We rent equipment to noodle shops and need a six-axis industrial robot arm with a hand that does the cook's work at the boiler. It lifts baskets of noodles out by their handles, shakes them dry, tips them into bowls and picks up flat lids. Staff are scarce in the evenings, and the work is hot and repetitive.

Our units move from shop to shop. They are knocked in vans, hosed down, splashed with salty broth and driven against their limits by people new to robots. A unit that loses power must not drop its arm. Our own workshop changes wearing parts, and any batteries must be changed without opening the sealed arm. Between hires we fit other hands, so the tool mounting must be standard. The controller stands in its own cabinet.

This is a middle-priced machine: cost matters, but a failed evening costs us more.

The maker is a robot builder with machining, sheet metal, assembly and test shops. Its suppliers cover casting, forging, moulding, extrusion, rubber, plating, electronics, drives and pneumatics.

| Target or limit | Value |
|---|---|
| Yearly volume | 3000 |
| Payload at the flange, hand included | 5 kg |
| Reach, base axis to wrist centre | 704 mm |
| Turn of the base | at least 300° |
| Half turn at full load and reach | within 1.2 s |
| Repeatability | ±0.05 mm |
| Basket, full | 2 kg, round handle of 12 to 16 mm |
| Lid | 0.5 kg |
| Mass with hand | at most 35 kg |
| Bench space, connectors included | 220 wide, 330 deep |
| Bench bolts | four M10 on a 154 mm square |
| Tool mounting | ISO 9409-1-31.5-4-M5 |
| Sealing of the arm | IP67 |
| Supply | 200 V, 1200 W; air at 5 bar |

## Design

**What 5 kg at the jaws asks of each axis**

I take the whole 5 kg (49 N) at the jaws. They grip 90 mm ahead of the flange and 113 mm to its side. The flange is 80 mm from the wrist centre, so the load is √(170² + 113²) = 204 mm from that centre.

The reach comes from a 75 mm shoulder offset, a 300 mm upper arm, a 75 mm elbow offset and a 320 mm forearm: 75 + 300 + √(75² + 320²) = 704 mm.

At ±0.05 mm and 704 mm, the base may err by 0.24 arc minutes. A planetary gear with 3 arc minutes of play would give 0.6 mm. So every axis gets a strain wave reducer with its own crossed roller bearing.

**Where the motors go, so that the cables can pass**

A harness on the outside would be torn off in a kitchen, so it runs through the joints. That decides the layout.

| Choice | Taken | Rejected | Why it loses |
|---|---|---|---|
| J1 motor | Beside the axis, belt to a hollow reducer | On the axis | It closes the cables' way up the axis |
| J2 and J3 joints | Fork: reducer at the left, hollow stub at the right | One-sided | Cables must then share the reducer's side; the stub gives them a 38 mm bore |
| J3 motor | In the upper arm, belt to the elbow | On the elbow axis | Motor 105 + reducer 27 = 132 mm, in a fork of 124 |
| J5 motor | In the forearm, belt to the wrist | On the J5 axis | The motor alone is 80 mm long, the fork 70 |
| J6 motor | In the wrist, on its axis | In the elbow, with a shaft through J4 | The shaft would fill the 15 mm cable bore |

The fork costs a stub, a bearing and a seal at each joint. In return, J2's motor drives its reducer directly: 70 + 12 (adapter) + 30 = 112 mm, in a fork of 156.

**Torque, axis by axis**

Joint torque is the motor's through the gearing at 80 % efficiency, or the reducer's limit if lower. The arm's own share is an estimate, still to be tested.

| Axis | Motor | Total ratio | Needed, N m | Rated / peak, N m | Speed |
|---|---|---|---|---|---|
| J1 | 400 W | 80 | acceleration only | 72 / 127 | 350°/s |
| J2 | 500 W | 80 | 41 load + about 50 arm | 102 / 178 | 350°/s |
| J3 | 300 W | 81 | 26 load + about 15 arm | 61 / 96 | 400°/s |
| J4 | 100 W | 80 | 10 | 20 / 44 | 450°/s |
| J5 | 100 W | 81 | 10 | 19 / 29 | 450°/s |
| J6 | 50 W | 50 | 49 N × 0.113 m = 5.5 | 7 / 22 | 720°/s |

For the half turn, the load gives 5 × 0.908² = 4.1 kg m² and the arm about 3 more. J1's 127 N m gives 18 rad/s², and the half turn takes about 0.9 s. J5's motor must run at 450 / 6 × 81 = 6075 rpm, so the order asks for 6100.

**Ends of travel that a novice can hit**

J1, J2, J3 and J5 have padded stops 2° beyond the bare arm's software limits. At J1 a urethane bumper 61 mm from the axis meets a steel dog: 127 / 0.061 = 2.1 kN. On a nose 6 wide and 4 thick, with a 6 mm lever, that is about 0.5 GPa, so the dog is wear steel. J4 and J6 turn more than once and have no stops.

The upper arm's bridge is dished to a 69 mm radius, so the folded forearm can turn about J4 in front of it.

**A hand for wet handles**

A bought air gripper moves each jaw 20 mm. Silicone inserts with a 90° groove, 6 deep, hold handles of 10 to 17 mm on its flanks (2 × 6 × √2 = 17). At 45 N a finger and an assumed friction of 0.5, a handle slips lengthwise at 2 × 45 × √2 × 0.5 = 64 N.

Two 36 mm suction cups, one at the tip and one on the side, lift lids. At half a bar of vacuum each pulls 51 N. The end plate also carries a sleeved peg. Valves sit on the forearm, and four hoses loop to the hand.

**Materials and processes at 3000 a year**

| Pieces | Material | Process | What it asks of the shape |
|---|---|---|---|
| Base, turret, upper arm, elbow, forearm, wrist | A356 | Gravity die casting with sand cores, milled, painted | Walls of mostly 4 to 8 mm, 1.5° draft, 2 mm stock on machined faces |
| Covers | A380 | Pressure die casting | 2.5 mm wall, drafted screw pockets |
| Joint rings, pulleys | 6061-T6; J5's input pulley 7075-T6 | Turned; pulley teeth milled | Round blanks |
| Stubs | 7075-T6 | Turned; to be hard anodised, still bare in the model | A hard land for the seal |
| Pilot hubs, tool flange | C45 | Turned, drilled | Centring diameters |
| J1 seal track | 420 stainless | Turned, hardened, ground | Plain ring |
| Motor, valve and guard plates | 5052-H32 | Laser cut, some bent | One thickness each |
| Base's two closing plates | DC01 | Laser cut, painted | Flat |
| Hand body | 6063-T6 | Sawn extrusion | Constant section |
| Hand adapter and end plate | 6061-T6 | Milled; laser cut | Flat blocks |
| Jaws; inserts | Acetal; silicone | Milled; moulded | Pocket with a press fit |
| Gaskets | Nitrile sheet and sponge | Die cut | Flat outline |

Pressure die casting can't take the sand cores that form the links' closed rooms. Sand moulds would need a new mould for each piece and leave more to machine. The covers are open shells, so pressure die casting suits them.

**Keeping water out**

Light covers close on 2 mm sponge, squeezed to 1.3 until lands round the screws bear. It presses with about 0.05 MPa; a metre of water is 0.01. The cover screws are A4 stainless, since blackened steel would rust in salty steam. The base's plates have solid 1 mm gaskets and closer screws. Lip seals close the turning joints, except at J6 and the reducer side of J5, where the reducers' own sealed bearings do it.

**Cables, hoses and bought parts**

Motors with brakes and absolute coders, reducers, belts, bearings, seals, gripper, valves and connectors are bought. The harness is clamped on both sides of J1 to J4. Between clamps its fine-stranded wires lie loose and twist separately. It is a wearing part, changed every four years if a flexing test bears that out. Four AA cells sit in a case outside the base, behind one screw.

**Assembly and service**

The base gets its reducer from above, its belt and motor from below, then the turret goes on. The upper arm is lowered into the fork with its drive inside. A pilot hub centres it from the left, and the stub slides in by hand from the right. The elbow follows in the same way, then forearm and wrist. The harness is drawn in and gets its plug housings in place, the covers close, and the hand and valves go on last. To change the harness, the workshop takes off covers, not joints, but must unbolt the base from the bench and fit plug housings again. J3's and J5's belts come off behind the left covers; J1's and J4's loop round the harness, which has to come out first. New lip seals mean taking the joint apart.

**Check against the brief**

| Target | Verdict |
|---|---|
| 3000 a year | Processes chosen for it; output to be tested |
| 5 kg | To be tested: J2 needs about 91 of its 102 N m rated, by estimate. The hand, about 2.2 kg from the model, and a full basket make 4.2 kg |
| 704 mm reach | Met |
| Base turn 300° | Met: 340° |
| Half turn in 1.2 s | About 0.9 s by estimate; to be tested |
| ±0.05 mm | To be tested |
| Handles of 12 to 16 mm | Met: 10 to 17 |
| 2 kg basket | Hanging: 64 N against 20 N, to be tested wet and shaken; missed with the handle level |
| 0.5 kg lid | 51 N against 5 N; to be tested on wet lids |
| 35 kg | Met: about 30 kg |
| Bench space 220 × 330 | Met on the bench itself: 190 × 294, cables not counted; the turret swings wider above it |
| Bench bolts, tool mounting | Met: four 11 mm holes on a 154 mm square; four M5 and a 5 mm pin hole on a 31.5 mm circle |
| IP67, arm only | To be tested, and with a hose too, since IP67 covers dipping and not jets |
| 200 V, 1200 W | To be tested: the motors' ratings add up to 1450 W, so the mean decides |
| Air at 5 bar | To be tested: both ejectors draw through one 2.5 mm bore |
| Arm held without power | A brake on each axis; holding torque to be tested |
| Driven against its limits | Missed at J1, whose stop would break at full speed, and at J4 and J6, which have none; J2, J3 and J5 still to be worked out |
| Knocked in vans | Not shown: the shock on the folded arm's bearings and castings has to be worked out, then tested |
| Hot work at the boiler | To be tested: warm motors lose rated torque, and J2 has little to spare |
| Batteries from outside | Met |
| Middle price | Not costed; suppliers' prices are needed before release |

Weak spots that stay open:

- The 20 mm inserts resist 45 N × 20 mm = 0.9 N m of tilt, friction aside. A 2 kg basket exceeds that once its centre is 46 mm from the grip along a level handle. Tipping needs a rest that holds the handle above and below, nearer the basket, or a hot load could fall on someone; its place has to be worked out from the shops' baskets.
- At J4, J5 and the hand, leads and hoses flex on radii of about 17, 10 and 14 mm by estimate, where 20 is usual. They will wear first. A burst hose could drop a hot basket, so the gripper needs a pilot-operated check valve, which keeps it shut until air comes to open it, and the loops must open to 20 mm. Both are missed. The valve's place and its pilot hose have to be worked out, and the loops may take deeper covers, on the forearm only beside J5: further back the upper arm's bridge leaves no room.
- With this hand and valve block, programs must keep J5 between -107° and 85° while the jaws face the forearm, and J3 above -56° while the valves face down. A novice jogging the arm follows no program, so with this hand the controller's limits are set to these angles, whichever way jaws and valves face. The model's rest pose, with J5 at 90° and the jaws turned aside, lies outside them and only shows the arm.
- J4 and J6 rely on software alone to protect their cables and hoses. With novices that isn't enough: J4 needs a trailing stop that allows its 380°, and with this hand J6's ±360° must be cut to what the hose loop bears. Both have to be worked out.
- The valves on the forearm are not sealed to IP67. Since the units are hosed down, they are ordered sealed against jets (IP65), which may cost more; they must not be dipped.
- Other screws that the steam reaches, on the base's plates, J2's rings, the wrist, the hand and the valve block, are still blackened steel and will rust. They must be A4 stainless too; the loaded ones at the joints need a sum first, since A4 is weaker. The reducer housings at J5 and J6 and the cups' stems are blackened steel as well, and must be ordered plated.
- J1's stop is worked out for the drive's peak torque. Full speed at full load and reach brings ½ × 7 × 6.1² = 130 J to a small bumper. Over its 1.5 mm sleeve that makes 130 / 0.0015 = 87 kN, which would break a dog made for 2.1 kN. J1 needs a longer buffer and a stronger dog, still to be tested, which may take some of the 40° of turn to spare; J2, J3 and J5 need the same sum.

Seven things are still to be worked out and are not in the model that follows: J1's stronger stop, J4's stop with J6's limits, the sums for the stops of J2, J3 and J5, the basket's rest, the wider loops, the check valve and the shock in vans. They hold up its release. The stainless screws outside the covers, the stubs' anodising and the plating are not in it either, but can follow before the first hire.

design.py (build123d, millimetres) builds the pieces and their assembly, and ends with product, the parts list, where each made piece names the folder of its shop programs. Its other words: bodies: what moves as one, the first standing still; joins: how the copies of a body hold; joints: a tree, each at 0 in the pose drawn; stops: copies that meet at the end of a range; couples: gears, screws, belts and cables; order: each copy with the way it comes from, and how far; show: about six seconds of the product at work; stands: false if it is held, hung or bolted down; mounted: what a wall, door or bench holds; yearly: how many are made in a year; spec: the ratings, loads, sizes and flows of such a product; drives: what moves each axis; tools: tool points with their payload; unit: two parts of one bought reducer or screw; harnesses: wires and cables with their ends, holds and runs, cut to length. Part 1 of 4:

FILE: design.py
"""Each link has its own frame: X forward, Y to the robot's left, Z up, with the upper arm upright and the forearm level.
Castings and covers are built in their link's frame, round pieces about Z."""

import math
from collections import defaultdict, namedtuple
from functools import cache

from build123d import *


# ---------------------------------------------------------------- axes
SHOULDER_X, SHOULDER_Z = 75, 330
ARM_LENGTH, ELBOW_OFFSET, FOREARM_LENGTH, WRIST_LENGTH = 300, 75, 320, 80
POSE = (22, -44, -24, 38, 90, -30)
LIMITS = ((-170, 170), (-60, 140), (-72, 186), (-190, 190), (-120, 120), (-360, 360))
SPEEDS = (350, 350, 400, 450, 450, 720)
OVERRUN = 2  # degrees from the limits of J1, J2, J3 and J5 to their padded stops

BASE = Rot(0, 0, -90)
TURRET = BASE * Rot(0, 0, POSE[0])
UPPER = TURRET * Pos(SHOULDER_X, 0, SHOULDER_Z) * Rot(0, POSE[1], 0)
ELBOW = UPPER * Pos(0, 0, ARM_LENGTH) * Rot(0, -POSE[2], 0)
FORE = ELBOW * Pos(0, 0, ELBOW_OFFSET) * Rot(POSE[3], 0, 0)
WRIST = FORE * Pos(FOREARM_LENGTH, 0, 0) * Rot(0, -POSE[4], 0)
TOOL = WRIST * Pos(WRIST_LENGTH, 0, 0) * Rot(POSE[5], 0, 0)
FRONT, BACK, LEFT, RIGHT, UP, DOWN = (1, 0, 0), (-1, 0, 0), (0, 1, 0), (0, -1, 0), (0, 0, 1), (0, 0, -1)
ORIGIN = (0, 0, 0)

# ---------------------------------------------------------------- general sizes
STOCK = 2  # on the machined faces of castings
WALL, COVER_WALL = 5, 2.5
DRAFT = math.tan(math.radians(1.5))
GASKET, SEAM = 1, 0.8  # a solid gasket under a steel plate, as cut and as squeezed
FOAM, FOAM_SEAM = 2, 1.3  # a closed-cell sponge packing under a light cover, likewise; it presses with about 0.05 MPa
LAND = {3: 5.4, 4: 7}  # round each screw of a cover, passes the packing and limits its squeeze
LEAD_IN = 0.5
PLAY, TIGHT = 0.04, 0.02  # come off a spigot, and off a bearing's N7 seat; half of TIGHT goes on its k5 journal
SLIDE = 0.01  # comes off a g6 journal, which slides into its bearing by hand
RELIEF = 0.3  # keeps a second face clear, so that a part seats on one only
FLOAT = 0.2  # round a stub, which finds the axis before its screws are drawn tight
OVERSIZE = 0.25  # of a rubber seal or cap in its bore
PITCH = {3: 0.5, 4: 0.7, 5: 0.8, 6: 1, 8: 1.25, 10: 1, 12: 1}  # M10 x 1 and M12 x 1 are the threads of air fittings and sockets
CLEAR = {3: 3.4, 4: 4.5, 5: 5.5, 6: 6.6, 10: 11}
HEAD = {3: 5.5, 4: 7, 5: 8.5, 6: 10, 8: 13, 10: 16}
COUNTERBORE = {3: 6, 4: 8, 5: 10}
WASHER = {3: (3.2, 7, 0.5), 4: (4.3, 9, 0.8)}  # ISO 7089
KEY = {6: (2, 4), 8: (3, 5.4), 14: (5, 9.3)}  # DIN 6885: shaft, then the keyway's width and its reach from the axis
Round = namedtuple("Round", "u v r")  # in an outline: an arc about this centre; a plain (u, v, r) is a rounded corner

# ---------------------------------------------------------------- drives
Motor = namedtuple("Motor", "watts rated peak amps square size stator brake coder pilot pilot_h pcd screw shaft shaft_len grams")
MOTOR_J1 = Motor(400, 1.27, 4.4, 2.1, True, 60, 64, 30, 20, 50, 3, 70, 4, 14, 21, (760, 290, 370, 80))
MOTOR_J2 = Motor(500, 1.6, 4.8, 2.6, False, 88, 38, 18, 14, 50, 3, 70, 5, 14, 21, (880, 340, 420, 70))
MOTOR_J3 = Motor(300, 0.95, 3.3, 1.8, True, 60, 55, 30, 20, 50, 3, 70, 4, 14, 21, (610, 240, 350, 80))
MOTOR_WRIST = Motor(100, 0.32, 1.1, 0.9, True, 40, 42, 24, 14, 30, 2.5, 46, 3, 8, 16, (280, 80, 150, 40))
MOTOR_J6 = Motor(50, 0.18, 0.56, 0.6, False, 38, 38, 20, 12, 20, 2, 30, 3, 6, 14, (180, 50, 100, 20))

Reducer = namedtuple("Reducer", "size ratio rated peak od flange pcd angles screw sunk pilot back nose out_d length out_pcd out_n out_screw out_bore hub bore grams")
RED_J1 = Reducer(25, 50, 72, 127, 110, 22, 101, range(15, 360, 30), 4, 0, 84, 8, 0, 90, 34, 66, 8, 5, 30, 46, 30, (950, 780, 330))
RED_J2 = Reducer(25, 80, 113, 178, 112, 14, 104, range(0, 360, 24), 4, 0, 84, 6, 8, 80, 30, 58, 8, 6, 24, 28, 0, (800, 560, 140))
RED_J3 = Reducer(20, 80, 61, 96, 92, 16, 82, range(0, 360, 45), 4, 0, 66, 8, 0, 72, 27, 62, 8, 4, 46.1, 46, 30, (520, 360, 220))
RED_J4 = Reducer(17, 50, 34, 44, 80, 16, 72, range(0, 360, 45), 3, 0, 62, 7, 0, 62, 28, 42, 6, 4, 19, 33, 19, (340, 290, 110))
RED_J5 = Reducer(17, 80, 19, 29, 72, 16, 64, (45, 90, 135, 225, 270, 315), 3, 6, 56, 2, 0, 56, 16.5, 48, range(0, 360, 45), 3, 30, 20, 6, (220, 140, 40))
RED_J6 = Reducer(17, 50, 18, 23, 66, 20, 57, range(30, 360, 60), 3, 6, 48, 2, 0, 46, 21, 30, (76, 104, 166, 194, 256, 284), 3, 12, 14, 0, (250, 120, 40))
GREASE_WAY = {RED_J1: (27, 0), RED_J2: (0, 0), RED_J3: (31, 90), RED_J4: (19, 0), RED_J5: (19.5, 22.5), RED_J6: (0, 0)}  # radius and angle, on the output face
EFFICIENCY = 0.8
Hub = namedtuple("Hub", "d depth wall seat flange flange_t bore")  # passes a fork's left cheek, which is wall thick, and centres the reducer's output
HUBS = {RED_J2: Hub(24, 5, 8, 73, 69, 2, 0), RED_J3: Hub(52, 3, 8, 73, 72, 2, 47), RED_J5: Hub(30, 5.5, 4, 56, 55, 1.5, 24)}
DOWEL, DOWEL_L, DOWEL_DEPTH = 6, 16, 6  # ISO 8735, with an M4 thread to pull it by; its hole in the cheek is reamed P7
INPUT_BEARING = (17, 26, 5)  # 6803; a pair in J5's hub carries the belt's pull
INPUT_SPAN = 2 * INPUT_BEARING[2] + 1  # over the pair; the hub's shoulder between them takes the wave generator's thrust both ways
INPUT_RECESS = 2  # for the screws in the end of J5's pulley

Belt = namedtuple("Belt", "pitch width back offset small large groove groove_depth flank tip face rim motor_hub gear_hub pcd")
BELT_5M = Belt(5, 9, 1.6, 0.57, 20, 32, 3.2, 2.16, 6, 0.48, 10.5, 1.5, 5.5, 14, 37.5)  # HTD 5M
BELT_3M = Belt(3, 6, 1.2, 0.38, 25, 40, 1.82, 1.28, 15, 0.3, 7, 1, 5, 6, 26)  # HTD 3M
BELT_J3 = BELT_5M._replace(small=BELT_5M.large, rim=1, motor_hub=6)
BELT_J5 = BELT_3M._replace(large=BELT_3M.small, gear_hub=INPUT_SPAN + 0.5, pcd=11)
BELT_LENGTH = {1: 230, 3: 510, 4: 180, 5: 276}

Stub = namedtuple("Stub", "bore seat land housing width seal wall length flange flange_t pcd screw cord")
STUB = Stub(38, 45, 48, 58, 7, 4, 8, 22, 70, 4, 59, 4, 1.5)  # J2 and J3, in a 6809 bearing
WRIST_STUB = Stub(25, 30, 32, 37, 4, 3, 6, 15, 50, 3, 41, 3, 1)  # J5, in a 6706 bearing

# ---------------------------------------------------------------- base
FOOT, FOOT_T, FOOT_BOLTS = 190, 15, 154
COLUMN_R, BASE_TOP = 78, 151
BOX_BACK, BOX_HALF, BOX_TOP = -102, 55, 138
LABEL_HALF, LABEL_Y, LABEL_TOP = 30, 90, 92  # the pad for the rating plate
J1_SEAT, J1_SEAL = 164, (125, 140, 7)
J1_SPIGOT, J1_SHOULDER = 119, BASE_TOP + 0.5  # the seat of the ring that the seal runs on
BASE_EARTH, PANEL_EARTH = (-30, 59, 12), (-13, 113)
J1_MOTOR_Z, MOTOR_PLATE_T, WRIST_PLATE_T = 121, 5, 4
BOTTOM_RECESS, BOTTOM_R, PLATE_T, PANEL_T = 4.5, 87, 3, 4
WINDOW = [(-42, 22, 8), (42, 22, 8), (42, 121, 8), (-42, 121, 8)]
BOTTOM_BOSS_D, PANEL_BOSS_D, SIDE_BOSS_D, PANEL_BOSS_L = 13, 17, 10, 12  # inside the back wall, they keep the plates' threads blind
SOCKET_AT, BATTERY_AT, AIR_AT = (21, 72), (-31, 82), (-18, 31)  # y and z on the connector plate

# ---------------------------------------------------------------- turret
DRUM_R, DRUM_Z, TURRET_TOP = 74.5, 153, 262
J1_FACE = J1_SEAT + RED_J1.length
TURRET_FLOOR = J1_FACE + 8
TURRET_PAD, TURRET_RIM = 78, 103
CHEEK = [(60, 184, 10), Round(SHOULDER_X, SHOULDER_Z, 60), (-58, 245, 20), (-58, 192, 10)]
CHEEK_SCREWS = [(54, 191), (94, 255), (129, 333), (101, 377), (42, 373), (9, 328), (-51, 243), (-50, 198)]
CHEEK_CROWN = {RIGHT: (11.5, 36), LEFT: (7.5, 10)}  # a cover's height, and the width over which it rises
CHEEK_RIBS = [((110, 351), (26, 202)), ((74, 372), (-24, 202))]  # carry the left cover's lower rim, far from its screws
RIB_T, RIB_DEPTH = 2.2, 10
Bumper = namedtuple("Bumper", "screw bush d length")  # a urethane sleeve on a steel bush
J1_BUMPER, J3_BUMPER = Bumper(5, 8, 11, 6), Bumper(6, 10, 16, 14)
J1_STOP, DOG_T, DOG_W, DOG_ANGLES = (61, 0, J1_FACE - 7), 4, 6, (135, 165, 195, 225)  # a bumper in the drum, a dog on the reducer's flange
J1_LUG_R, J1_LUG_W = 56, 13  # on the drum's wall; it brings the bumper's seat down to the dog
J2_STOP_R, J2_STOP_SCREW, BUFFER_D, BUFFER_L = 42, 8, 9, 8  # a screw in the right cheek runs between two buffers in a groove of the arm

# ---------------------------------------------------------------- upper arm
BARREL_R, BARREL_RIGHT, BARREL_LEFT = 60, -60, 62
J2_SEAT = TURRET_PAD - RED_J2.length
J2_ADAPTER_T = 12
NECK_HALF, ARM_PAD, ARM_RIM = 56, 62, 86
NECK_FLOOR = 44  # the neck's core follows the barrel down to here, and leaves no heavy corners beside it
ARM_R, ARM_ROOT = 50, 56
ARM_SIDE = [(ARM_ROOT, 0, 3), Round(0, ARM_LENGTH, ARM_R), (-ARM_ROOT, 0, 3)]
ARM_END_FRONT, ARM_END_BACK = 92, 72  # where the cheeks begin
RIDGE, EAVES = 174, 154  # the roof of the bridge between the cheeks
DISH_R, DISH_FOLD = 69, LIMITS[2][0] - 2 * OVERRUN  # the bridge's front is dished round J4, as it lies with J3's bumper pressed in
ARM_SCREWS = {RIGHT: [(48, 102), (46.5, 173), (0, 344), (-47, 152), (-48, 82)],
              LEFT: [(48, 102), (46, 198), (43.5, 305), (0, 344), (-43.5, 305), (-46, 198), (-48, 82)]}
ARM_CROWN = (17.5, 42)
J3_MOTOR_Y = 66

# ---------------------------------------------------------------- elbow housing
ELBOW_FRONT, ELBOW_TOP, ELBOW_HALF, ELBOW_TOP_HALF = 80, 120, 58, 47
ELBOW_SIDE = [(ELBOW_FRONT + STOCK, 30, 1), (ELBOW_FRONT + STOCK, ELBOW_TOP, 1), (8, ELBOW_TOP, 50), (-130, 36, 10), (-130, -28, 10), Round(0, 0, ARM_R), (54, 30, 10)]
ELBOW_TILT, ELBOW_SPLIT = 20, 60  # the cover's face leans forward, this far from J3
ELBOW_FACE = Plane(Rot(0, ELBOW_TILT - 90, 0) * Pos(0, 0, ELBOW_SPLIT) * Rot(0, 0, -90))
ELBOW_RIM = [(57, -60, 9), (57, 26, 60), (50, 80, 10), (-50, 80, 10), (-57, 26, 60), (-57, -60, 9)]
ELBOW_SCREWS = [(u * way, v) for u, v in ((50, -40), (51, 18), (45, 66)) for way in (1, -1)]
HATCH_FACE = Plane(Rot(0, 190, 0) * Pos(34, 0, 53))  # the hatch under the housing
HATCH, HATCH_T = (28, 46), 3  # half its length and width, and its thickness
HATCH_SCREWS = [(u, v) for u in (22, -22) for v in (40, -40)]
J3_SEAT = ARM_PAD - RED_J3.length
J4_SEAT, J4_MOTOR_X = 55, 26
NOSE_POCKET, NOSE_POCKET_D = (-44, 43), 16  # cores out the heavy corner beside the J4 reducer
J3_STOP = (66, ELBOW_HALF + 3, 43)  # this bumper meets the front or the back edge of the arm's left cheek
ELBOW_DECK, ELBOW_DECK_HOLES = ELBOW_TOP + 3, [(x, y) for x in (42, 70) for y in (29, -29)]  # a pad for the user's equipment

# ---------------------------------------------------------------- forearm and wrist
FORE_ROOT, FORE_HALF, FORE_RIM, WRIST_R = ELBOW_FRONT + 1, 43, 44, 37
BELT_RIM, BELT_FLOOR = 47, 43.5  # the left side, where the J5 belt runs
FORE_SIDE = [(FORE_ROOT, -FORE_HALF, 4), (225, -FORE_HALF, 300), Round(FOREARM_LENGTH, 0, WRIST_R), (225, FORE_HALF, 300), (FORE_ROOT, FORE_HALF, 4)]
FORE_WALL = 4
FORK_X, FORK_HALF, FORK_FLOOR = 260, 35, 39
FORE_SCREWS = [(352, 0), *[(x, z * way) for x, z in ((88, 37), (197, 38), (262, 35.5), (298, 33), (336, 27.5)) for way in (1, -1)]]
FORE_CROWN = (8.2, 9)
J4_FACE = J4_SEAT + RED_J4.length
FORE_BULKHEAD = J4_FACE + 8
FORE_DECK = 46  # the machined pads on top
DECK_PADS = (108, 166, 214)
J5_MOTOR_Y = 36
WRIST_RIGHT, J5_SEAT = -30, 22.5
J5_FACE = J5_SEAT + RED_J5.length
J5_HUB_Y = J5_FACE + HUBS[RED_J5].wall
CROTCH = ((FORK_X, 29), (FORK_X - 22, 60))  # the slope at the root of the fork, above and below
WRIST_PAD, WRIST_PAD_AT = (24, 10, 3), 8  # J5's stop on that slope, and how far up it lies
COLLAR_R, COLLAR_X, J6_ADAPTER_T = 33, 46, 5
J6_SEAT = COLLAR_X + J6_ADAPTER_T
J6_MOTOR_X = COLLAR_X - 2
FLANGE_D, FLANGE_PCD, FLANGE_RECESS = 40, 31.5, 20  # ISO 9409-1-31.5-4-M5
FLANGE_T = WRIST_LENGTH - J6_SEAT - RED_J6.length

# ---------------------------------------------------------------- hand and valve block
HAND, HAND_PLATE, HAND_END, BAR_T = 60, 8, 176, 10
PEG_Y, PEG_D, PEG_L = 52, 26, 38
GRIP_X, GRIP_L, GRIP_W, GRIP_H, FINGER_T, STROKE = 90, 72, 50, 40, 9, 20
JAW_W, JAW_T, JAW_REACH, JAW_TIP = 48, 20, 126, 26
JAW_OPEN = 4
STEM_X, STEMS = 150, (72, 42)  # the side cup's place; the lengths of the two stems
JAW_PAD, JAW_PAD_T, VEE = 20, 15, 6  # a silicone insert, square, with a 90 degree groove for round handles of 10 to 20
JAW_GROOVE = 8  # half the width, and the depth, of the jaw's own groove, which stays clear of the handle
VALVE_Y, SHEET, BEND_R = 64, 4, 4
MANIFOLD_X, MANIFOLD_T, CLAMP_X, DRUM_D, DRUM_H = 98, 16, 261, 58, 31
BOARD_AT, BOARD_SIZE, BOARD_HOLES, BOARD_T, BOARD_LIFT = 45, (38, 56), (30, 48), 1.6, 8


# ================================================================ sketching and machining helpers
def side(y):
    """The plane across Y, with u along X and v along Z."""
    return Plane.XZ.offset(-y)


def level(z):
    return Plane.XY.offset(z)


def across(x):
    """The plane across X, with u along Y and v along Z."""
    return Plane.YZ.offset(x)


def seat(at, way, turn=0):
    """The place at a point with its Z along way. Its X is the link's X (Y, on an axis along X), turned by turn."""
    return Plane(at, x_dir=LEFT if abs(Vector(way).X) > 1e-6 else FRONT, z_dir=way).location * Rot(0, 0, turn)


def point(place, at=ORIGIN):
    return tuple(round(v, 4) for v in (place * Pos(*at)).position)


def heading(place, way=UP):
    return tuple(round(v, 6) for v in (place * Pos(*way)).position - place.position)


def shifted(at, way, by):
    return tuple(Vector(at) + Vector(way) * by)


def against(way):
    return tuple(-v for v in way)


def bolt_circle(at, way, pcd, angles):
    """Points on a circle about an axis; angles is a list of them, or their number."""
    angles = [(k + 0.5) * 360 / angles for k in range(angles)] if isinstance(angles, int) else angles
    return [point(seat(at, way, angle), (pcd / 2, 0, 0)) for angle in angles]


def on_plane(plane, spots):
    return [point(plane.location, (u, v, 0)) for u, v in spots]


def oblong(u0, v0, u1, v1, r):
    return [(u0, v0, r), (u1, v0, r), (u1, v1, r), (u0, v1, r)]


def corner_arcs(corners, inset):
    """Start, middle and end of the arc at each corner of an outline (anticlockwise) that is drawn in by inset."""
    lines = []
    for a, b in zip(corners, corners[1:] + corners[:1]):
        ra, rb = (c.r if isinstance(c, Round) else 0 for c in (a, b))
        angle = math.atan2(b[1] - a[1], b[0] - a[0]) - math.acos((ra - rb) / math.dist(a[:2], b[:2]))
        normal = Vector(math.cos(angle), math.sin(angle))
        lines.append((normal, normal.dot(Vector(a[:2])) + ra - inset))
    arcs = []
    for corner, (n0, d0), (n1, d1) in zip(corners, lines[-1:] + lines, lines):
        turn = n0.cross(n1).Z
        if isinstance(corner, Round):
            r, centre, middle = corner.r - inset, Vector(corner[:2]), Vector(n1.Y - n0.Y, n0.X - n1.X)
        else:
            sign = math.copysign(1, turn)
            r, middle = sign * max(corner[2] - sign * inset, min(corner[2] / 2, 4)), n0 + n1
            centre = Vector((d0 - r) * n1.Y - (d1 - r) * n0.Y, (d1 - r) * n0.X - (d0 - r) * n1.X) / turn
        arcs.append([centre + n.normalized() * r for n in (n0, middle, n1)])
    return arcs


def outline(corners, inset=0.0, halved=False):
    """A face of straight lines and tangent arcs round the corners; halved: each arc in two edges."""
    arcs = [Edge.make_three_point_arc(*arc) for arc in corner_arcs(corners, inset)]
    edges = []
    for arc, after in zip(arcs, arcs[1:] + arcs[:1]):
        edges += [arc.trim(0, 0.5), arc.trim(0.5, 1)] if halved else [arc]
        edges.append(Edge.make_line(arc @ 1, after @ 0))
    return Face(Wire(edges))


def slab(corners, on, *levels, mode=Mode.ADD):
    """An outline carried through levels (height, inset): a drafted extrusion."""
    return loft([on(height) * outline(corners, inset) for height, inset in levels], ruled=True, mode=mode)


def prism(corners, on, start, end, inset=0.0, mode=Mode.ADD):
    return extrude(on(start) * outline(corners, inset), abs(end - start), dir=on(end).origin - on(start).origin, mode=mode)


def parted(rim, reach, inset=0.0):
    """Levels for a slab that is drafted both ways from the parting at y = 0 and has its own size at the rim."""
    return [(y, inset + (abs(y) - rim) * DRAFT) for y in (-reach, 0, reach)]


def turned(profile, at=ORIGIN, way=UP, mode=Mode.ADD):
    """A profile of (radius, height) revolved about an axis."""
    section = Face(Wire.make_polygon([(r, 0, z) for r, z in profile]))
    return revolve(seat(at, way, 37) * section, Axis(at, way), mode=mode)


def rods(points, way, d, start, end, taper=0.0, mode=Mode.ADD):
    """Round bosses or holes, from start to end along way; they narrow toward the end by taper."""
    length = end - start
    rod = Solid.make_cone(d / 2, d / 2 - taper * length, length) if taper else Solid.make_cylinder(d / 2, length)
    add([seat(shifted(at, way, start), way, 37) * rod for at in points], mode=mode)


def block(low, high, mode=Mode.ADD):
    add(Solid.make_box(*(b - a for a, b in zip(low, high)), Plane(low)), mode=mode)


def lug(at, way, to_wall, d):
    """Is left out of a casting's room: a lug on the wall, with a pad that is faced for an earth wire's ring or a clip."""
    rods([shifted(at, to_wall, 1)], way, d, -11, -0.5, mode=Mode.SUBTRACT)
    rods([at], way, 9, -1, STOCK, mode=Mode.SUBTRACT)


def creases(part, where):
    """The sharp edges of a part whose middle satisfies where(point)."""
    faces = defaultdict(list)
    for face in part.faces():
        for edge in face.edges():
            faces[edge].append(face)
    return [edge for edge, pair in faces.items() if len(pair) == 2 and where(edge @ 0.5) and pair[0].normal_at(edge @ 0.5).dot(pair[1].normal_at(edge @ 0.5)) < 0.97]


# What the mill cuts. way points out of the metal, toward the spindle; at and points lie on the finished face.
Facing = namedtuple("Facing", "at way")
Bore = namedtuple("Bore", "at way d depth fit", defaults=[False])
Spot = namedtuple("Spot", "points way d height")
Spigot = namedtuple("Spigot", "at way d height")
Pocket = namedtuple("Pocket", "low high way r flanks", defaults=[False])
Drilled = namedtuple("Drilled", "points way d depth sink", defaults=[0])
Reamed = namedtuple("Reamed", "points way d depth")
Tapped = namedtuple("Tapped", "points way d depth")
Teeth = namedtuple("Teeth", "at way count r width depth face")
BeltTeeth = namedtuple("BeltTeeth", "at way count belt")
ArcSlot = namedtuple("ArcSlot", "at way r start end width depth")
Outline = namedtuple("Outline", "corners way top floor tool waste")


def countersunk(points, way, screw, depth):
    return Drilled(points, way, CLEAR[screw], depth, 2.24 * screw)


def belt_groove(belt, teeth):
    """Half an HTD groove on +X: the centres of its round root and of its tip radius, and the direction square to the flank that joins them."""
    r, flank = pulley_r(belt, teeth), math.radians(belt.flank)
    root, along, normal = Vector(r - belt.groove_depth + belt.groove / 2, 0), Vector(math.cos(flank), math.sin(flank)), Vector(-math.sin(flank), math.cos(flank))
    start = root + normal * (belt.groove / 2 + belt.tip)
    run = math.sqrt(start.dot(along) ** 2 - start.dot(start) + (r - belt.tip) ** 2) - start.dot(along)
    return root, start + along * run, normal


def groove_face(belt, teeth):
    root, tip, normal = belt_groove(belt, teeth)
    out, bottom = tip.normalized(), root - Vector(belt.groove / 2, 0)
    upper = [root + normal * belt.groove / 2, tip - normal * belt.tip, tip + (out - normal).normalized() * belt.tip, tip + out * belt.tip, tip + out * (belt.tip + 1)]
    lower = [Vector(p.X, -p.Y) for p in upper]
    edges = [Edge.make_three_point_arc(lower[0], bottom, upper[0]), Edge.make_line(lower[-1], upper[-1])]
    for p in (upper, lower):
        edges += [Edge.make_line(*p[:2]), Edge.make_three_point_arc(*p[1:4]), Edge.make_line(*p[3:])]
    return Face(Wire(edges))


def machine(cuts):
    """Takes a list of cuts off the part that is being built."""
    off = Mode.SUBTRACT
    for cut in cuts:
        match cut:
            case Facing(at, way):
                rods([at], way, 900, 0, 30, mode=off)
            case Bore(at, way, d, depth, fit):
                mouth = [(d / 2, -LEAD_IN), (d / 2 + LEAD_IN, 0)] if fit else [(d / 2, 0)]
                turned([(0, -depth), (d / 2, -depth), *mouth, (0, 0)], at, way, off)
            case Spot(points, way, d, height):
                rods(points, way, d, 0, height, mode=off)
            case Spigot(at, way, d, height):
                turned([(d / 2 - LEAD_IN, 0), (d / 2, -LEAD_IN), (d / 2, -height), (d / 2 + 16, -height), (d / 2 + 16, 0)], at, way, off)
            case Pocket(low, high, way, r, _):
                box = Solid.make_box(*(b - a for a, b in zip(low, high)), Plane(low))
                add(box.fillet(r, box.edges().filter_by(Axis(ORIGIN, way))), mode=off)
            case Drilled(points, way, d, depth, sink):
                rods(points, way, d, -depth, 0, mode=off)
                if sink:
                    rods(points, against(way), sink, 0, (sink - d) / 2 + 0.1, 1, off)
            case Teeth(at, way, count, r, width, depth, face):
                with BuildSketch(Plane(seat(at, way)), mode=Mode.PRIVATE) as grooves:
                    with PolarLocations(r - depth + width, count):
                        SlotOverall(2 * width, width)
                extrude(grooves.sketch, -face, mode=off)
            case BeltTeeth(at, way, count, belt):
                with BuildSketch(Plane(seat(at, way)), mode=Mode.PRIVATE) as grooves:
                    with PolarLocations(0, count):
                        add(groove_face(belt, count))
                extrude(grooves.sketch, belt.face, dir=against(way), mode=off)
            case ArcSlot(at, way, r, start, end, width, depth):
                with BuildSketch(Plane(seat(at, way)), mode=Mode.PRIVATE) as slot:
                    SlotArc(Edge.make_circle(r, start_angle=start, end_angle=end), width)
                extrude(slot.sketch, depth, dir=against(way), mode=off)
            case Reamed(points, way, d, depth):
                rods(points, way, d, -depth, 0, mode=off)
                rods(points, against(way), d + 2 * LEAD_IN, 0, LEAD_IN + 0.1, 1, off)
            case Tapped(points, way, d, depth):
                core, floor = (d - PITCH[d]) / 2, -depth - 2 * PITCH[d]
                hole = turned([(0, floor), (core, floor), (core, -depth), (d / 2, -depth), (d / 2, 0.01), (0, 0.01)], mode=Mode.PRIVATE)
                add([seat(at, way) * hole for at in points], mode=off)


def pulley_r(belt, teeth):
    return teeth * belt.pitch / (2 * math.pi) - belt.offset


def centres(belt, length):
    """The distance between two pulleys that a belt of this pitch length gives."""
    free, step = length - belt.pitch * (belt.small + belt.large) / 2, belt.pitch * (belt.large - belt.small) / math.pi
    return round((free + math.sqrt(free**2 - 2 * step**2)) / 4, 1)


def output_holes(red, at, way):
    return bolt_circle(at, way, red.out_pcd, red.out_n)


def output_dowel(red, at, way):
    return bolt_circle(at, way, red.out_pcd, [0])


def grease_hole(red, at, way):
    radius, angle = GREASE_WAY[red]
    return bolt_circle(at, way, 2 * radius, [angle])


def hub_seat(red, at):
    """In a left cheek: the seat and the bore for a pilot hub, and the ways for the output's screws, dowel and grease."""
    hub = HUBS[red]
    through = hub.wall + STOCK + 1
    return [Spot([at], LEFT, hub.seat, 5), Bore(at, LEFT, hub.d, through, True), Drilled(output_holes(red, at, LEFT), LEFT, CLEAR[red.out_screw], through),
            *([Drilled(grease_hole(red, at, LEFT), LEFT, CLEAR[4], through)] if hub.bore else []), *([] if red is RED_J5 else [Reamed(output_dowel(red, at, LEFT), LEFT, DOWEL - TIGHT, through)])]


def stub_seat(s, at):
    """The bore for a stub in a right cheek, with a recess that squeezes its O-ring by a fifth."""
    return [Bore(at, RIGHT, s.land + FLOAT, s.wall + STOCK + 1), Bore(at, RIGHT, s.land + 2.6 * s.cord, 0.8 * s.cord)]


def j2(y):
    """A point of J2 in the turret."""
    return (SHOULDER_X, y, SHOULDER_Z)


def j3(y):
    """A point of J3 in the upper arm."""
    return (0, y, ARM_LENGTH)


def j4(x):
    """A point of J4 in the elbow housing."""
    return (x, 0, ELBOW_OFFSET)


def j5(y):
    """A point of J5 in the forearm."""
    return (FOREARM_LENGTH, y, 0)


# ================================================================ base
BOX_PLAN = oblong(BOX_BACK - 1.5, -BOX_HALF, 0, BOX_HALF, 5)
LABEL_PAD = oblong(-LABEL_HALF, 40, LABEL_HALF, LABEL_Y, 6)
FOOT_HOLES = [(x * FOOT_BOLTS / 2, y * FOOT_BOLTS / 2, FOOT_T) for x in (1, -1) for y in (1, -1)]
PANEL_ROWS = (18, 72, 126)
BOTTOM_BOSSES, PANEL_BOSSES = [(BOX_BACK + 6, y) for y in (22, -22)], [(0, z) for z in PANEL_ROWS[::2]]
SIDE_BOSSES = [(y, z) for y in (47.5, -47.5) for z in PANEL_ROWS]
# The screws stand close, so that the plates squeeze their gaskets between them too
BOTTOM_SCREWS = [*[p[:2] for p in bolt_circle(ORIGIN, UP, 163, range(-120, 121, 40))], (-88, 58), (-88, -58), *BOTTOM_BOSSES]
PANEL_SCREWS = [*SIDE_BOSSES, *PANEL_BOSSES]
BASE_CUTS = [
    Facing(ORIGIN, DOWN),
    Bore(ORIGIN, DOWN, 2 * BOTTOM_R + 2, BOTTOM_RECESS),
    Pocket((BOX_BACK - 20, -65, -1), (-40, 65, BOTTOM_RECESS), DOWN, 10),
    Tapped(on_plane(level(BOTTOM_RECESS), BOTTOM_SCREWS), DOWN, 4, 7.5),
    Spot([BASE_EARTH], DOWN, 11, 3),
    Tapped([BASE_EARTH], DOWN, 4, 7),
    Facing((0, 0, J1_SEAT), UP),
    Spigot((0, 0, J1_SEAT), UP, J1_SPIGOT, J1_SEAT - J1_SHOULDER),
    Bore((0, 0, J1_SEAT), UP, RED_J1.pilot, 17, True),
    Tapped(bolt_circle((0, 0, J1_SEAT), UP, RED_J1.pcd, RED_J1.angles), UP, 4, 10.5),
    Drilled([(x, y, 0) for x, y, _ in FOOT_HOLES], DOWN, CLEAR[10], FOOT_T + 1),
    Facing((BOX_BACK, 0, 0), BACK),
    Tapped(on_plane(across(BOX_BACK), PANEL_SCREWS), BACK, 4, 8),
]


@cache
def base_skin():
    with BuildPart() as skin:
        turned([(0, 0), (COLUMN_R + BASE_TOP * DRAFT, 0), (COLUMN_R, BASE_TOP), (0, BASE_TOP)])
        slab(BOX_PLAN, level, (-STOCK, -(BOX_TOP + STOCK) * DRAFT), (BOX_TOP, 0))
        fillet(creases(skin.part, lambda p: 20 < p.Z < 130), 12)
        fillet(creases(skin.part, lambda p: p.Z > BASE_TOP - 1), 2)
        slab(LABEL_PAD, level, (0, -LABEL_TOP * DRAFT), (LABEL_TOP - 2, 0), (LABEL_TOP, 2))
        slab(oblong(-FOOT / 2, -FOOT / 2, FOOT / 2, FOOT / 2, 10), level, (-STOCK, 0), (FOOT_T - 1.5, 0.5), (FOOT_T, 2))
        slab(oblong(BOX_BACK - 4, -69, -80, 69, 3), level, (-STOCK, 0), (FOOT_T - 6, 0.4), (FOOT_T - 5, 1.4))  # backs the corners of the bottom gasket
        rods([ORIGIN], UP, J1_SPIGOT + 2 * STOCK + 1, BASE_TOP, J1_SEAT + STOCK, DRAFT)
    return skin.part


@cache
def base_casting():
    ceiling = BASE_TOP - WALL
    with BuildPart() as room:
        turned([(0, -5), (COLUMN_R - 3, -5), (COLUMN_R - 6, ceiling - 4), (COLUMN_R - 10, ceiling), (58, ceiling), (54, ceiling + 5), (RED_J1.pilot / 2 - STOCK, ceiling + 5),
                (RED_J1.pilot / 2 - STOCK - 0.5, J1_SEAT + 5), (0, J1_SEAT + 5)])
        slab(oblong(BOX_BACK + 8, 6 - BOX_HALF, -20, BOX_HALF - 6, 10), level, (-5, -3), (BOX_TOP - WALL, 0))
        slab(LABEL_PAD, level, (FOOT_T, WALL - 2), (LABEL_TOP - WALL, WALL))
        prism(WINDOW, across, BOX_BACK - 10, BOX_BACK + 14)
        for spots, d in ((PANEL_BOSSES, PANEL_BOSS_D), (SIDE_BOSSES, SIDE_BOSS_D)):
            rods(on_plane(across(BOX_BACK), spots), FRONT, d, -10, PANEL_BOSS_L, DRAFT, Mode.SUBTRACT)
        rods(on_plane(level(0), BOTTOM_BOSSES), UP, BOTTOM_BOSS_D, -5, FOOT_T + 1, DRAFT, Mode.SUBTRACT)
        lug(BASE_EARTH, DOWN, (-2, 4, 0), 22)
    with BuildPart() as casting:
        add(base_skin())
        add(room.part, mode=Mode.SUBTRACT)
    return casting.part


def make_base():
    with BuildPart() as base:
        add(base_casting())
        machine(BASE_CUTS)
    return base.part


# ================================================================ turret
TURRET_BODY = [(68, J1_FACE), (79, 226), (50, TURRET_TOP), (-90, TURRET_TOP), (-90, J1_FACE)]
TURRET_SEAT = TURRET_PAD + STUB.wall
TURRET_SCREWS = {RIGHT: CHEEK_SCREWS, LEFT: [(x, z) for x, _, z in bolt_circle(j2(0), LEFT, 86, range(12, 360, 90))]}
TURRET_POST, TURRET_EARTH = (10, -TURRET_SEAT, 258), (-22, -TURRET_SEAT, 258)
J2_STOP = (SHOULDER_X, -TURRET_SEAT, SHOULDER_Z + J2_STOP_R)
TURRET_CUTS = [
    Facing((0, 0, DRUM_Z), DOWN),
    Bore((0, 0, DRUM_Z), DOWN, J1_SEAL[1], J1_SEAL[2] + 1, True),
    Spot([(0, 0, J1_FACE - 3)], DOWN, 106, 4),
    Bore((0, 0, J1_FACE - 3), DOWN, RED_J1.out_d, 3, True),
    Bore((0, 0, TURRET_TOP + 3), UP, 80, 9),
    Spot([(0, 0, TURRET_FLOOR)], UP, 77, TURRET_TOP - TURRET_FLOOR),
    Drilled(output_holes(RED_J1, (0, 0, J1_FACE), DOWN), DOWN, CLEAR[5], 9),
    Tapped(grease_hole(RED_J1, (0, 0, J1_FACE), DOWN), DOWN, 4, 12),
    Spot([J1_STOP], DOWN, 14, 3),
    Tapped([J1_STOP], DOWN, J1_BUMPER.screw, 11.5),
    Facing(j2(TURRET_RIM), LEFT),
    *hub_seat(RED_J2, j2(TURRET_SEAT)),
    Tapped(on_plane(side(TURRET_RIM), TURRET_SCREWS[LEFT]), LEFT, 3, 8),
    Facing(j2(-TURRET_RIM), RIGHT),
    Spot([j2(-TURRET_SEAT)], RIGHT, 73, 4),
    Spot([TURRET_POST, TURRET_EARTH, J2_STOP], RIGHT, 15, 4),
    *stub_seat(STUB, j2(-TURRET_SEAT)),
    Tapped([*bolt_circle(j2(-TURRET_SEAT), RIGHT, STUB.pcd, 4), TURRET_POST, TURRET_EARTH], RIGHT, 4, STUB.wall + STOCK + 2),
    Tapped([J2_STOP], RIGHT, J2_STOP_SCREW, STUB.wall + STOCK + 3),
    Tapped(on_plane(side(-TURRET_RIM), CHEEK_SCREWS), RIGHT, 4, 9),
    Pocket((5, -TURRET_PAD, SHOULDER_Z - 51), (145, TURRET_PAD, SHOULDER_Z + 62), UP, 10, True),
]


@cache
def turret_skin():
    inner = TURRET_PAD + STOCK
    with BuildPart() as cheeks:
        slab(CHEEK, side, *[(y, (y - TURRET_RIM) * DRAFT) for y in (inner, TURRET_RIM + STOCK)])
        fillet(cheeks.faces().sort_by(Axis.Y)[0].edges(), 3)
        mirror(about=Plane.XZ)
    with BuildPart() as drum:
        turned([(0, DRUM_Z - STOCK), (DRUM_R, DRUM_Z - STOCK), (DRUM_R, 244), (50, TURRET_TOP - 1), (0, TURRET_TOP - 1)])
        block((0, -90, 222), (90, 90, 270), Mode.SUBTRACT)
    with BuildPart() as skin:
        slab(CHEEK, side, *parted(TURRET_RIM, TURRET_RIM + STOCK))
        slab([(x, z, 8) for x, z in TURRET_BODY], side, *parted(inner, inner + 5), mode=Mode.INTERSECT)
        add(cheeks.part)
        add(drum.part)
        for way in (LEFT, RIGHT):
            rods([j2(0)], way, 100, TURRET_PAD - STOCK, inner + 1)
    return skin.part


@cache
def turret_casting():
    floor, reach = TURRET_SEAT - 1, TURRET_RIM + STOCK + 3
    with BuildPart() as casting:
        add(turret_skin())
        for way in (LEFT, RIGHT):
            with BuildPart(mode=Mode.SUBTRACT):
                slab(CHEEK, side, (way[1] * floor, WALL + 0.3), (way[1] * reach, WALL - 0.3))
                rods(on_plane(side(0), TURRET_SCREWS[way]), way, 12 if way == RIGHT else 10, floor, reach, DRAFT, Mode.SUBTRACT)
                rods([j2(0)], way, 71, floor, TURRET_SEAT + STOCK, DRAFT, Mode.SUBTRACT)
        # the room round the J1 reducer, the cable's way up, and the opening over the output screws
        skirt = J1_SEAL[1] / 2 - STOCK
        turned([(0, DRUM_Z - 5), (skirt, DRUM_Z - 5), (skirt, DRUM_Z + 11), (DRUM_R - 6, DRUM_Z + 15), (DRUM_R - 6, J1_FACE - 4), (DRUM_R - 10, J1_FACE - 1), (52, J1_FACE - 1),
                (51, J1_FACE - 5), (43, J1_FACE - 5), (42, J1_FACE - 2), (15, J1_FACE - 2), (15, J1_FACE + 3), (22, TURRET_FLOOR + 3), (36, TURRET_FLOOR + 6), (36, TURRET_TOP + 6),
                (0, TURRET_TOP + 6)], mode=Mode.SUBTRACT)
        with BuildPart(mode=Mode.SUBTRACT):
            inside = [(62, TURRET_FLOOR - 1, 5), (71, 225, 8), (46, TURRET_TOP - 7, 8), (-42, TURRET_TOP - 7, 8), (-52, 241, 8), (-52, TURRET_FLOOR - 1, 5)]
            prism(inside, side, -TURRET_PAD, TURRET_PAD)
            prism(oblong(-40, TURRET_FLOOR + 1, 44, TURRET_TOP - 9, 8), side, -floor - 2, -TURRET_PAD + 2)
            with BuildPart():
                turned([(0, TURRET_FLOOR + 1), (DRUM_R - 6, TURRET_FLOOR + 1), (DRUM_R - 6, 240), (50, 253), (0, 253)])
                block((-38, -90, 190), (90, 90, 270), Mode.SUBTRACT)
            rods([ORIGIN], UP, 76, TURRET_FLOOR - 1, TURRET_FLOOR + STOCK, DRAFT, Mode.SUBTRACT)
        rods([TURRET_POST, TURRET_EARTH], RIGHT, 11, -14, STOCK)
        rods([J2_STOP], RIGHT, 14, -3, STOCK, DRAFT)
        prism(oblong(J1_LUG_R, -J1_LUG_W / 2, DRUM_R - 1, J1_LUG_W / 2, 4), level, J1_STOP[2] + 0.5, TURRET_FLOOR + 1)
        rods([J1_STOP], DOWN, J1_BUMPER.bush + 1.5, -1, STOCK, DRAFT)
        rods([j2(0)], RIGHT, STUB.land - 2 * STOCK, 70, 95, mode=Mode.SUBTRACT)
    return casting.part


def make_turret():
    with BuildPart() as turret:
        add(turret_casting())
        machine(TURRET_CUTS)
    return turret.part


# ================================================================ upper arm
def arm_half(z):
    """Half the arm's depth at the rim, z above J2."""
    return ARM_ROOT - (ARM_ROOT - ARM_R) * z / ARM_LENGTH


ARM_CHEEK = [(arm_half(ARM_END_FRONT), ARM_END_FRONT, 10), Round(0, ARM_LENGTH, ARM_R), (-arm_half(ARM_END_BACK), ARM_END_BACK, 10)]
ARM_SEAT = ARM_PAD + STUB.wall
J3_MOTOR_Z = ARM_LENGTH - centres(BELT_J3, BELT_LENGTH[3])
J3_PLATE_SCREWS = [(x, J3_MOTOR_Z + z) for x in (38, -38) for z in (-4, 14)]
ARM_POST, ARM_EARTH = (13, -ARM_SEAT, 163), (-22, -ARM_SEAT, 161)
ARM_CUTS = [
    Facing(j3(ARM_RIM), LEFT),
    Spot([(0, BARREL_LEFT, 0)], LEFT, 2 * BARREL_R + 4, 4),
    Bore((0, BARREL_LEFT, 0), LEFT, RED_J2.od, BARREL_LEFT - J2_SEAT + J2_ADAPTER_T, True),
    Tapped(bolt_circle((0, J2_SEAT - J2_ADAPTER_T, 0), LEFT, RED_J2.pcd, RED_J2.angles), LEFT, 4, 10),
    *hub_seat(RED_J3, j3(ARM_SEAT)),
    Pocket((-44, J3_MOTOR_Y, J3_MOTOR_Z - 13), (44, ARM_SEAT + 1, J3_MOTOR_Z + 23), LEFT, 4),
    Pocket((-33, J3_MOTOR_Y, J3_MOTOR_Z - 31), (33, ARM_SEAT + 1, J3_MOTOR_Z + 34), LEFT, 4),
    Tapped(on_plane(side(J3_MOTOR_Y), J3_PLATE_SCREWS), LEFT, 4, 10),
    Tapped(on_plane(side(ARM_RIM), ARM_SCREWS[LEFT]), LEFT, 4, 9),
    Facing(j3(-ARM_RIM), RIGHT),
    Spot([(0, BARREL_RIGHT, 0)], RIGHT, 2 * BARREL_R + 4, 4),
    Bore((0, BARREL_RIGHT, 0), RIGHT, 94, 5, True),
    Tapped(bolt_circle((0, BARREL_RIGHT, 0), RIGHT, RED_J2.pcd, 6), RIGHT, 4, 10),
    Spot([j3(-ARM_SEAT)], RIGHT, 73, 4),
    Spot([ARM_POST, ARM_EARTH], RIGHT, 14, 4),
    *stub_seat(STUB, j3(-ARM_SEAT)),
    Tapped(bolt_circle(j3(-ARM_SEAT), RIGHT, STUB.pcd, 4), RIGHT, 4, STUB.wall + STOCK + 2),
    Tapped([ARM_POST, ARM_EARTH, *on_plane(side(-ARM_RIM), ARM_SCREWS[RIGHT])], RIGHT, 4, 9),
    Pocket((-65, -ARM_PAD, ARM_LENGTH - 46), (65, ARM_PAD, ARM_LENGTH + 53), UP, 10, True),
]


def dish(r):
    """Takes the room that the folded forearm turns in off the part that is being built."""
    folded = Pos(0, 0, ARM_LENGTH) * Rot(0, -DISH_FOLD, 0)
    rods([point(folded, j4(0))], heading(folded, FRONT), 2 * r, FORE_ROOT, FORK_X, mode=Mode.SUBTRACT)

@cache
def arm_skin():
    inner = ARM_PAD + STOCK
    slant = math.degrees(math.atan2(ARM_END_FRONT - ARM_END_BACK, arm_half(ARM_END_FRONT) + arm_half(ARM_END_BACK)))
    with BuildPart() as gap:
        prism([(-70, EAVES - 7, 1), (0, RIDGE + 3, 30), (70, EAVES - 7, 1), (70, 380, 1), (-70, 380, 1)], side, -inner, inner)
    with BuildPart() as waist:
        prism([(NECK_HALF, -140, 1), (110, -140, 1), (110, 0, 1), (NECK_HALF, -3, 12)], across, -90, 90)
        mirror(about=Plane.XZ)
    with BuildPart() as skin:
        slab(ARM_SIDE, side, *parted(ARM_RIM, ARM_RIM + STOCK))
        add(gap.part, mode=Mode.SUBTRACT)
        fillet(creases(skin.part, lambda p: abs(abs(p.Y) - inner) < 0.1 and abs(p.X) < 45 and p.Z < 200), 8)
        dish(DISH_R)
        fillet(creases(skin.part, lambda p: abs(p.Y) < NECK_HALF and ARM_END_FRONT < p.Z < EAVES - 5), 8)
        fillet(creases(skin.part, lambda p: abs(p.Y) < inner + 0.1 and p.Z > EAVES - 5), 3)
        add(Pos(0, 0, (ARM_END_FRONT + ARM_END_BACK) / 2) * Rot(0, -slant, 0) * waist.part, mode=Mode.SUBTRACT)
        fillet(creases(skin.part, lambda p: NECK_HALF - 1 < abs(p.Y) < ARM_RIM and abs(p.X) > 50 and 5 < p.Z < 100), 8)
        turned([(0, BARREL_RIGHT - STOCK), (BARREL_R - 0.3, BARREL_RIGHT - STOCK), (BARREL_R + 1, 0), (BARREL_R - 0.3, BARREL_LEFT + STOCK), (0, BARREL_LEFT + STOCK)], way=LEFT)
        fillet(creases(skin.part, lambda p: abs(p.Y) < NECK_HALF + 1 and 5 < p.Z < BARREL_R + 2), 3)
        for way in (LEFT, RIGHT):
            rods([j3(0)], way, 90, ARM_PAD - STOCK, inner + 1)
    return skin.part


@cache
def arm_casting():
    floor, reach, gear_seat = ARM_SEAT - 1, ARM_RIM + STOCK + 3, J2_SEAT - J2_ADAPTER_T
    with BuildPart() as casting:
        add(arm_skin())
        for way in (LEFT, RIGHT):
            with BuildPart(mode=Mode.SUBTRACT):
                slab(ARM_CHEEK, side, (way[1] * floor, WALL + 0.3), (way[1] * reach, WALL - 0.3))
                rods(on_plane(side(0), ARM_SCREWS[way]), way, 12, floor, reach, DRAFT, Mode.SUBTRACT)
                rods([j3(0)], way, 71, floor, ARM_SEAT + STOCK, DRAFT, Mode.SUBTRACT)
        # barrel, neck and bridge; the J3 motor's window at the left, the cable's at the right
        turned([(0, -70), (45, -70), (45, -49), (54, -42), (54, gear_seat - 18), (46, gear_seat - 11), (46, gear_seat + STOCK), (54, gear_seat + STOCK), (54, 70), (0, 70)], way=LEFT, mode=Mode.SUBTRACT)
        with BuildPart(mode=Mode.SUBTRACT) as room:
            prism(oblong(-49.5, WALL - NECK_HALF, 49.5, NECK_HALF - WALL, 6), level, NECK_FLOOR, 110)
            rods([ORIGIN], LEFT, 2 * BARREL_R + 3, -NECK_HALF, NECK_HALF, mode=Mode.SUBTRACT)
            prism([(50, ARM_END_FRONT + 4, 6), (49, EAVES - 3, 6), (0, RIDGE - 3, 26), (-49, EAVES - 3, 6), (-50, ARM_END_BACK + 6, 6)], side, -ARM_PAD - 1, J3_MOTOR_Y - 7)
            dish(DISH_R + WALL)
            fillet(creases(room.part, lambda p: abs(p.Y) < NECK_HALF and p.Z > EAVES - 5), 3)
        prism(oblong(-44, -41, 44, gear_seat - 19, 8), level, 20, BARREL_R + 4, mode=Mode.SUBTRACT)
        prism(oblong(-32, J3_MOTOR_Z - 31.5, 32, J3_MOTOR_Z + 32, 8), side, 50, floor + 2, mode=Mode.SUBTRACT)
        prism([(36, ARM_END_FRONT + 4, 8), (36, EAVES, 8), (-36, EAVES, 8), (-36, ARM_END_BACK + 11, 8)], side, -floor - 2, -50, mode=Mode.SUBTRACT)
        rods([ARM_POST, ARM_EARTH], RIGHT, 11, -12, STOCK, DRAFT)
        rods([j3(0)], LEFT, STUB.land - 2 * STOCK, -80, 80, mode=Mode.SUBTRACT)
    return casting.part


def make_upper_arm():
    with BuildPart() as arm:
        add(arm_casting())
        machine(ARM_CUTS)
    return arm.part


# ================================================================ elbow housing
ELBOW_END = ARM_PAD - 1
ELBOW_WAY, HATCH_WAY = tuple(ELBOW_FACE.z_dir), tuple(HATCH_FACE.z_dir)
HATCH_RIM = oblong(-HATCH[0], -HATCH[1], *HATCH, 6)
ELBOW_EARTH = point(ELBOW_FACE.location, (44, -22, -4))  # on a lug inside the rim
ELBOW_CUTS = [
    Facing((0, ELBOW_END, 0), LEFT),
    Bore((0, ELBOW_END, 0), LEFT, RED_J3.od, ELBOW_END - J3_SEAT, True),
    Bore((0, J3_SEAT, 0), LEFT, RED_J3.pilot + 1, 11),
    Tapped(bolt_circle((0, J3_SEAT, 0), LEFT, RED_J3.pcd, RED_J3.angles), LEFT, 4, 12),
    Tapped([J3_STOP], LEFT, J3_BUMPER.screw, 13),
    Facing((0, -ELBOW_END, 0), RIGHT),
    Bore((0, -ELBOW_END, 0), RIGHT, STUB.housing - TIGHT, STUB.length - STUB.wall - 1, True),
    Facing(j4(ELBOW_FRONT), FRONT),
    Bore(j4(ELBOW_FRONT), FRONT, RED_J4.od, ELBOW_FRONT - J4_SEAT, True),
    Bore(j4(J4_SEAT), FRONT, RED_J4.pilot + 1, 10),
    Tapped(bolt_circle(j4(J4_SEAT), FRONT, RED_J4.pcd, RED_J4.angles), FRONT, 3, 7),
    Facing(tuple(ELBOW_FACE.origin), ELBOW_WAY),
    Tapped(on_plane(ELBOW_FACE, ELBOW_SCREWS), ELBOW_WAY, 4, 8.5),
    Spot([ELBOW_EARTH], ELBOW_WAY, 11, 3),
    Tapped([ELBOW_EARTH], ELBOW_WAY, 4, 7),
    Facing(tuple(HATCH_FACE.origin), HATCH_WAY),
    Tapped(on_plane(HATCH_FACE, HATCH_SCREWS), HATCH_WAY, 3, 6.5),
    Facing((0, 0, ELBOW_DECK), UP),
    Tapped(on_plane(level(ELBOW_DECK), ELBOW_DECK_HOLES), UP, 5, 8),
]


def elbow_shape(inset):
    """The housing's smooth body, drawn in by inset; it runs on past the cover's face."""
    ends = [(-ELBOW_HALF, -70, 20), (ELBOW_HALF, -70, 20), (ELBOW_HALF, 45, 150), (ELBOW_TOP_HALF - 3, ELBOW_TOP + 20, 10), (3 - ELBOW_TOP_HALF, ELBOW_TOP + 20, 10), (-ELBOW_HALF, 45, 150)]
    with BuildPart() as shape:
        slab([(120, *c[1:]) if c[0] > ELBOW_FRONT else c for c in ELBOW_SIDE], side, *parted(ELBOW_HALF, ELBOW_HALF + 5, inset))
        prism(ends, across, -110, ELBOW_FRONT + STOCK, inset, Mode.INTERSECT)
        fillet(creases(shape.part, lambda p: abs(p.Y) > 30 and -109 < p.X < ELBOW_FRONT + 1), 7 - inset * 0.6)
    return shape.part


@cache
def elbow_skin():
    with BuildPart() as skin:
        add(elbow_shape(0))
        split(bisect_by=ELBOW_FACE.offset(STOCK), keep=Keep.BOTTOM)
        for way in (LEFT, RIGHT):
            rods([ORIGIN], way, 2 * ARM_R, ELBOW_HALF - 10, ELBOW_END + STOCK, DRAFT)
        slab(HATCH_RIM, HATCH_FACE.offset, (-4, -1.5), (STOCK, 0))
        rods([J3_STOP], LEFT, 14, -10, STOCK, DRAFT)
        slab(oblong(33, ELBOW_TOP - 4, 77, ELBOW_DECK + STOCK, 1.5), side, *parted(36, 36))
    return skin.part


@cache
def elbow_casting():
    with BuildPart() as room:
        add(elbow_shape(WALL))
        split(bisect_by=ELBOW_FACE.offset(-6), keep=Keep.BOTTOM)
        split(bisect_by=across(J4_SEAT - 9), keep=Keep.BOTTOM)
        prism(ELBOW_RIM, ELBOW_FACE.offset, -8, 6, WALL)
        rods(on_plane(ELBOW_FACE, ELBOW_SCREWS), ELBOW_WAY, 12, -12, 7, mode=Mode.SUBTRACT)
        lug(ELBOW_EARTH, ELBOW_WAY, (0, -3, 0), 17)
        rods(on_plane(level(ELBOW_DECK), ELBOW_DECK_HOLES[:2]), DOWN, 12, 0, 13, mode=Mode.SUBTRACT)
        rods(on_plane(HATCH_FACE, HATCH_SCREWS), HATCH_WAY, 8, -11, 0, mode=Mode.SUBTRACT)
        rods([ORIGIN], LEFT, 2 * ARM_R + 2, J3_SEAT - 10, 70, mode=Mode.SUBTRACT)
        rods([ORIGIN], RIGHT, STUB.housing + 12, ELBOW_END - 16, 70, mode=Mode.SUBTRACT)
        for red, at, way in ((RED_J3, (0, J3_SEAT, 0), LEFT), (RED_J4, j4(J4_SEAT), FRONT)):
            turned([(0, -12), (red.pilot / 2 - 1.5, -12), (red.pilot / 2 - 1.5, STOCK), (red.od / 2 - STOCK, STOCK), (red.od / 2 - STOCK, 32), (0, 32)], at, way)
        rods([ORIGIN], RIGHT, STUB.housing - 2 * STOCK, 40, ELBOW_END + 6)
        rods([(0, *NOSE_POCKET)], FRONT, NOSE_POCKET_D, J4_SEAT - 10, ELBOW_FRONT - WALL, DRAFT)
        prism(oblong(-16, -30, 20, 22, 6), HATCH_FACE.offset, -12, 6)
    with BuildPart() as casting:
        add(elbow_skin())
        add(room.part, mode=Mode.SUBTRACT)
    return casting.part


def make_elbow_housing():
    with BuildPart() as housing:
        add(elbow_casting())
        machine(ELBOW_CUTS)
    return housing.part


# ================================================================ forearm
J5_MOTOR_X = FOREARM_LENGTH - centres(BELT_J5, BELT_LENGTH[5])
J5_PLATE_SCREWS = [(J5_MOTOR_X + x, z) for x in (-12, 12) for z in (26.5, -26.5)]
FORE_SEAT = WRIST_RIGHT - 1 - WRIST_STUB.wall
FORE_CLIP, FORE_EARTH = (160, 4 - FORK_FLOOR, -32), (142, 4 - FORK_FLOOR, 32)
DECK_SCREWS = [(x, y) for x in DECK_PADS[::2] for y in (10, 24)]
DECK_SOCKET, DECK_AIR = (DECK_PADS[1], 12, FORE_DECK), (DECK_PADS[1], -10, FORE_DECK)
FOREARM_CUTS = [
    Facing(j5(BELT_RIM), LEFT),
    *hub_seat(RED_J5, j5(J5_HUB_Y)),
    Pocket((J5_MOTOR_X - 92, J5_MOTOR_Y, -32), (J5_MOTOR_X + 25, J5_MOTOR_Y + 4, 32), LEFT, 5),
    Tapped(on_plane(side(J5_MOTOR_Y), J5_PLATE_SCREWS), LEFT, 3, 7),
    Tapped(on_plane(side(BELT_RIM), FORE_SCREWS), LEFT, 3, 5.6),
    Facing(j5(-FORE_RIM), RIGHT),
    Spot([j5(FORE_SEAT)], RIGHT, WRIST_STUB.flange + 2, 4),
    *stub_seat(WRIST_STUB, j5(FORE_SEAT)),
    Tapped(bolt_circle(j5(FORE_SEAT), RIGHT, WRIST_STUB.pcd, 4), RIGHT, 3, WRIST_STUB.wall + STOCK + 1.5),
    Tapped(on_plane(side(-FORE_RIM), FORE_SCREWS), RIGHT, 3, 6),
    Spot([FORE_CLIP, FORE_EARTH], RIGHT, 11, 3),
    Tapped([FORE_CLIP], RIGHT, 3, 7),
    Tapped([FORE_EARTH], RIGHT, 4, 7),
    Pocket((FORE_BULKHEAD, -FORE_RIM, -33), (FORE_BULKHEAD + 20, 24.5, 33), RIGHT, 8, True),
    Facing((FORE_ROOT, 0, 0), BACK),
    Bore((FORE_ROOT, 0, 0), BACK, RED_J4.out_d, J4_FACE - FORE_ROOT, True),
    Drilled(output_holes(RED_J4, (J4_FACE, 0, 0), BACK), BACK, CLEAR[4], 11),
    Drilled([(J4_FACE, 0, 0)], BACK, 18, 11),
    Tapped(grease_hole(RED_J4, (J4_FACE, 0, 0), BACK), BACK, 4, 12),
    Pocket((FOREARM_LENGTH - 38, WRIST_RIGHT - 1, -52), (FOREARM_LENGTH + 40, J5_FACE, 52), FRONT, 10, True),
    Bore((FORK_X + 2, 0, 0), FRONT, 52, 11),
    Facing((0, 0, FORE_DECK), UP),
    Tapped(on_plane(level(FORE_DECK), DECK_SCREWS), UP, 4, 8),
    Tapped([DECK_SOCKET], UP, 12, 12),
    Tapped([DECK_AIR], UP, 10, 12),
]


@cache
def forearm_skin():
    with BuildPart() as skin:
        slab([(c[0] - STOCK, *c[1:]) if c[0] == FORE_ROOT else c for c in FORE_SIDE], side, *parted(FORE_RIM, FORE_RIM + STOCK)[:2], (BELT_RIM + STOCK, STOCK * DRAFT))
        (x0, z0), (x1, z1) = CROTCH
        prism([(x0, z0, 6), (x0, -z0, 6), (x1, -z1, 1), (380, -z1, 1), (380, z1, 1), (x1, z1, 1)], side, -FORK_HALF, J5_FACE - STOCK, mode=Mode.SUBTRACT)
        rods([j5(0)], RIGHT, 70, 1 - WRIST_RIGHT - STOCK, FORK_HALF + 1)
        for x in DECK_PADS:
            slab(oblong(x - 11, 38, x + 11, FORE_DECK + STOCK, 2), side, *parted(30, 30))
    return skin.part
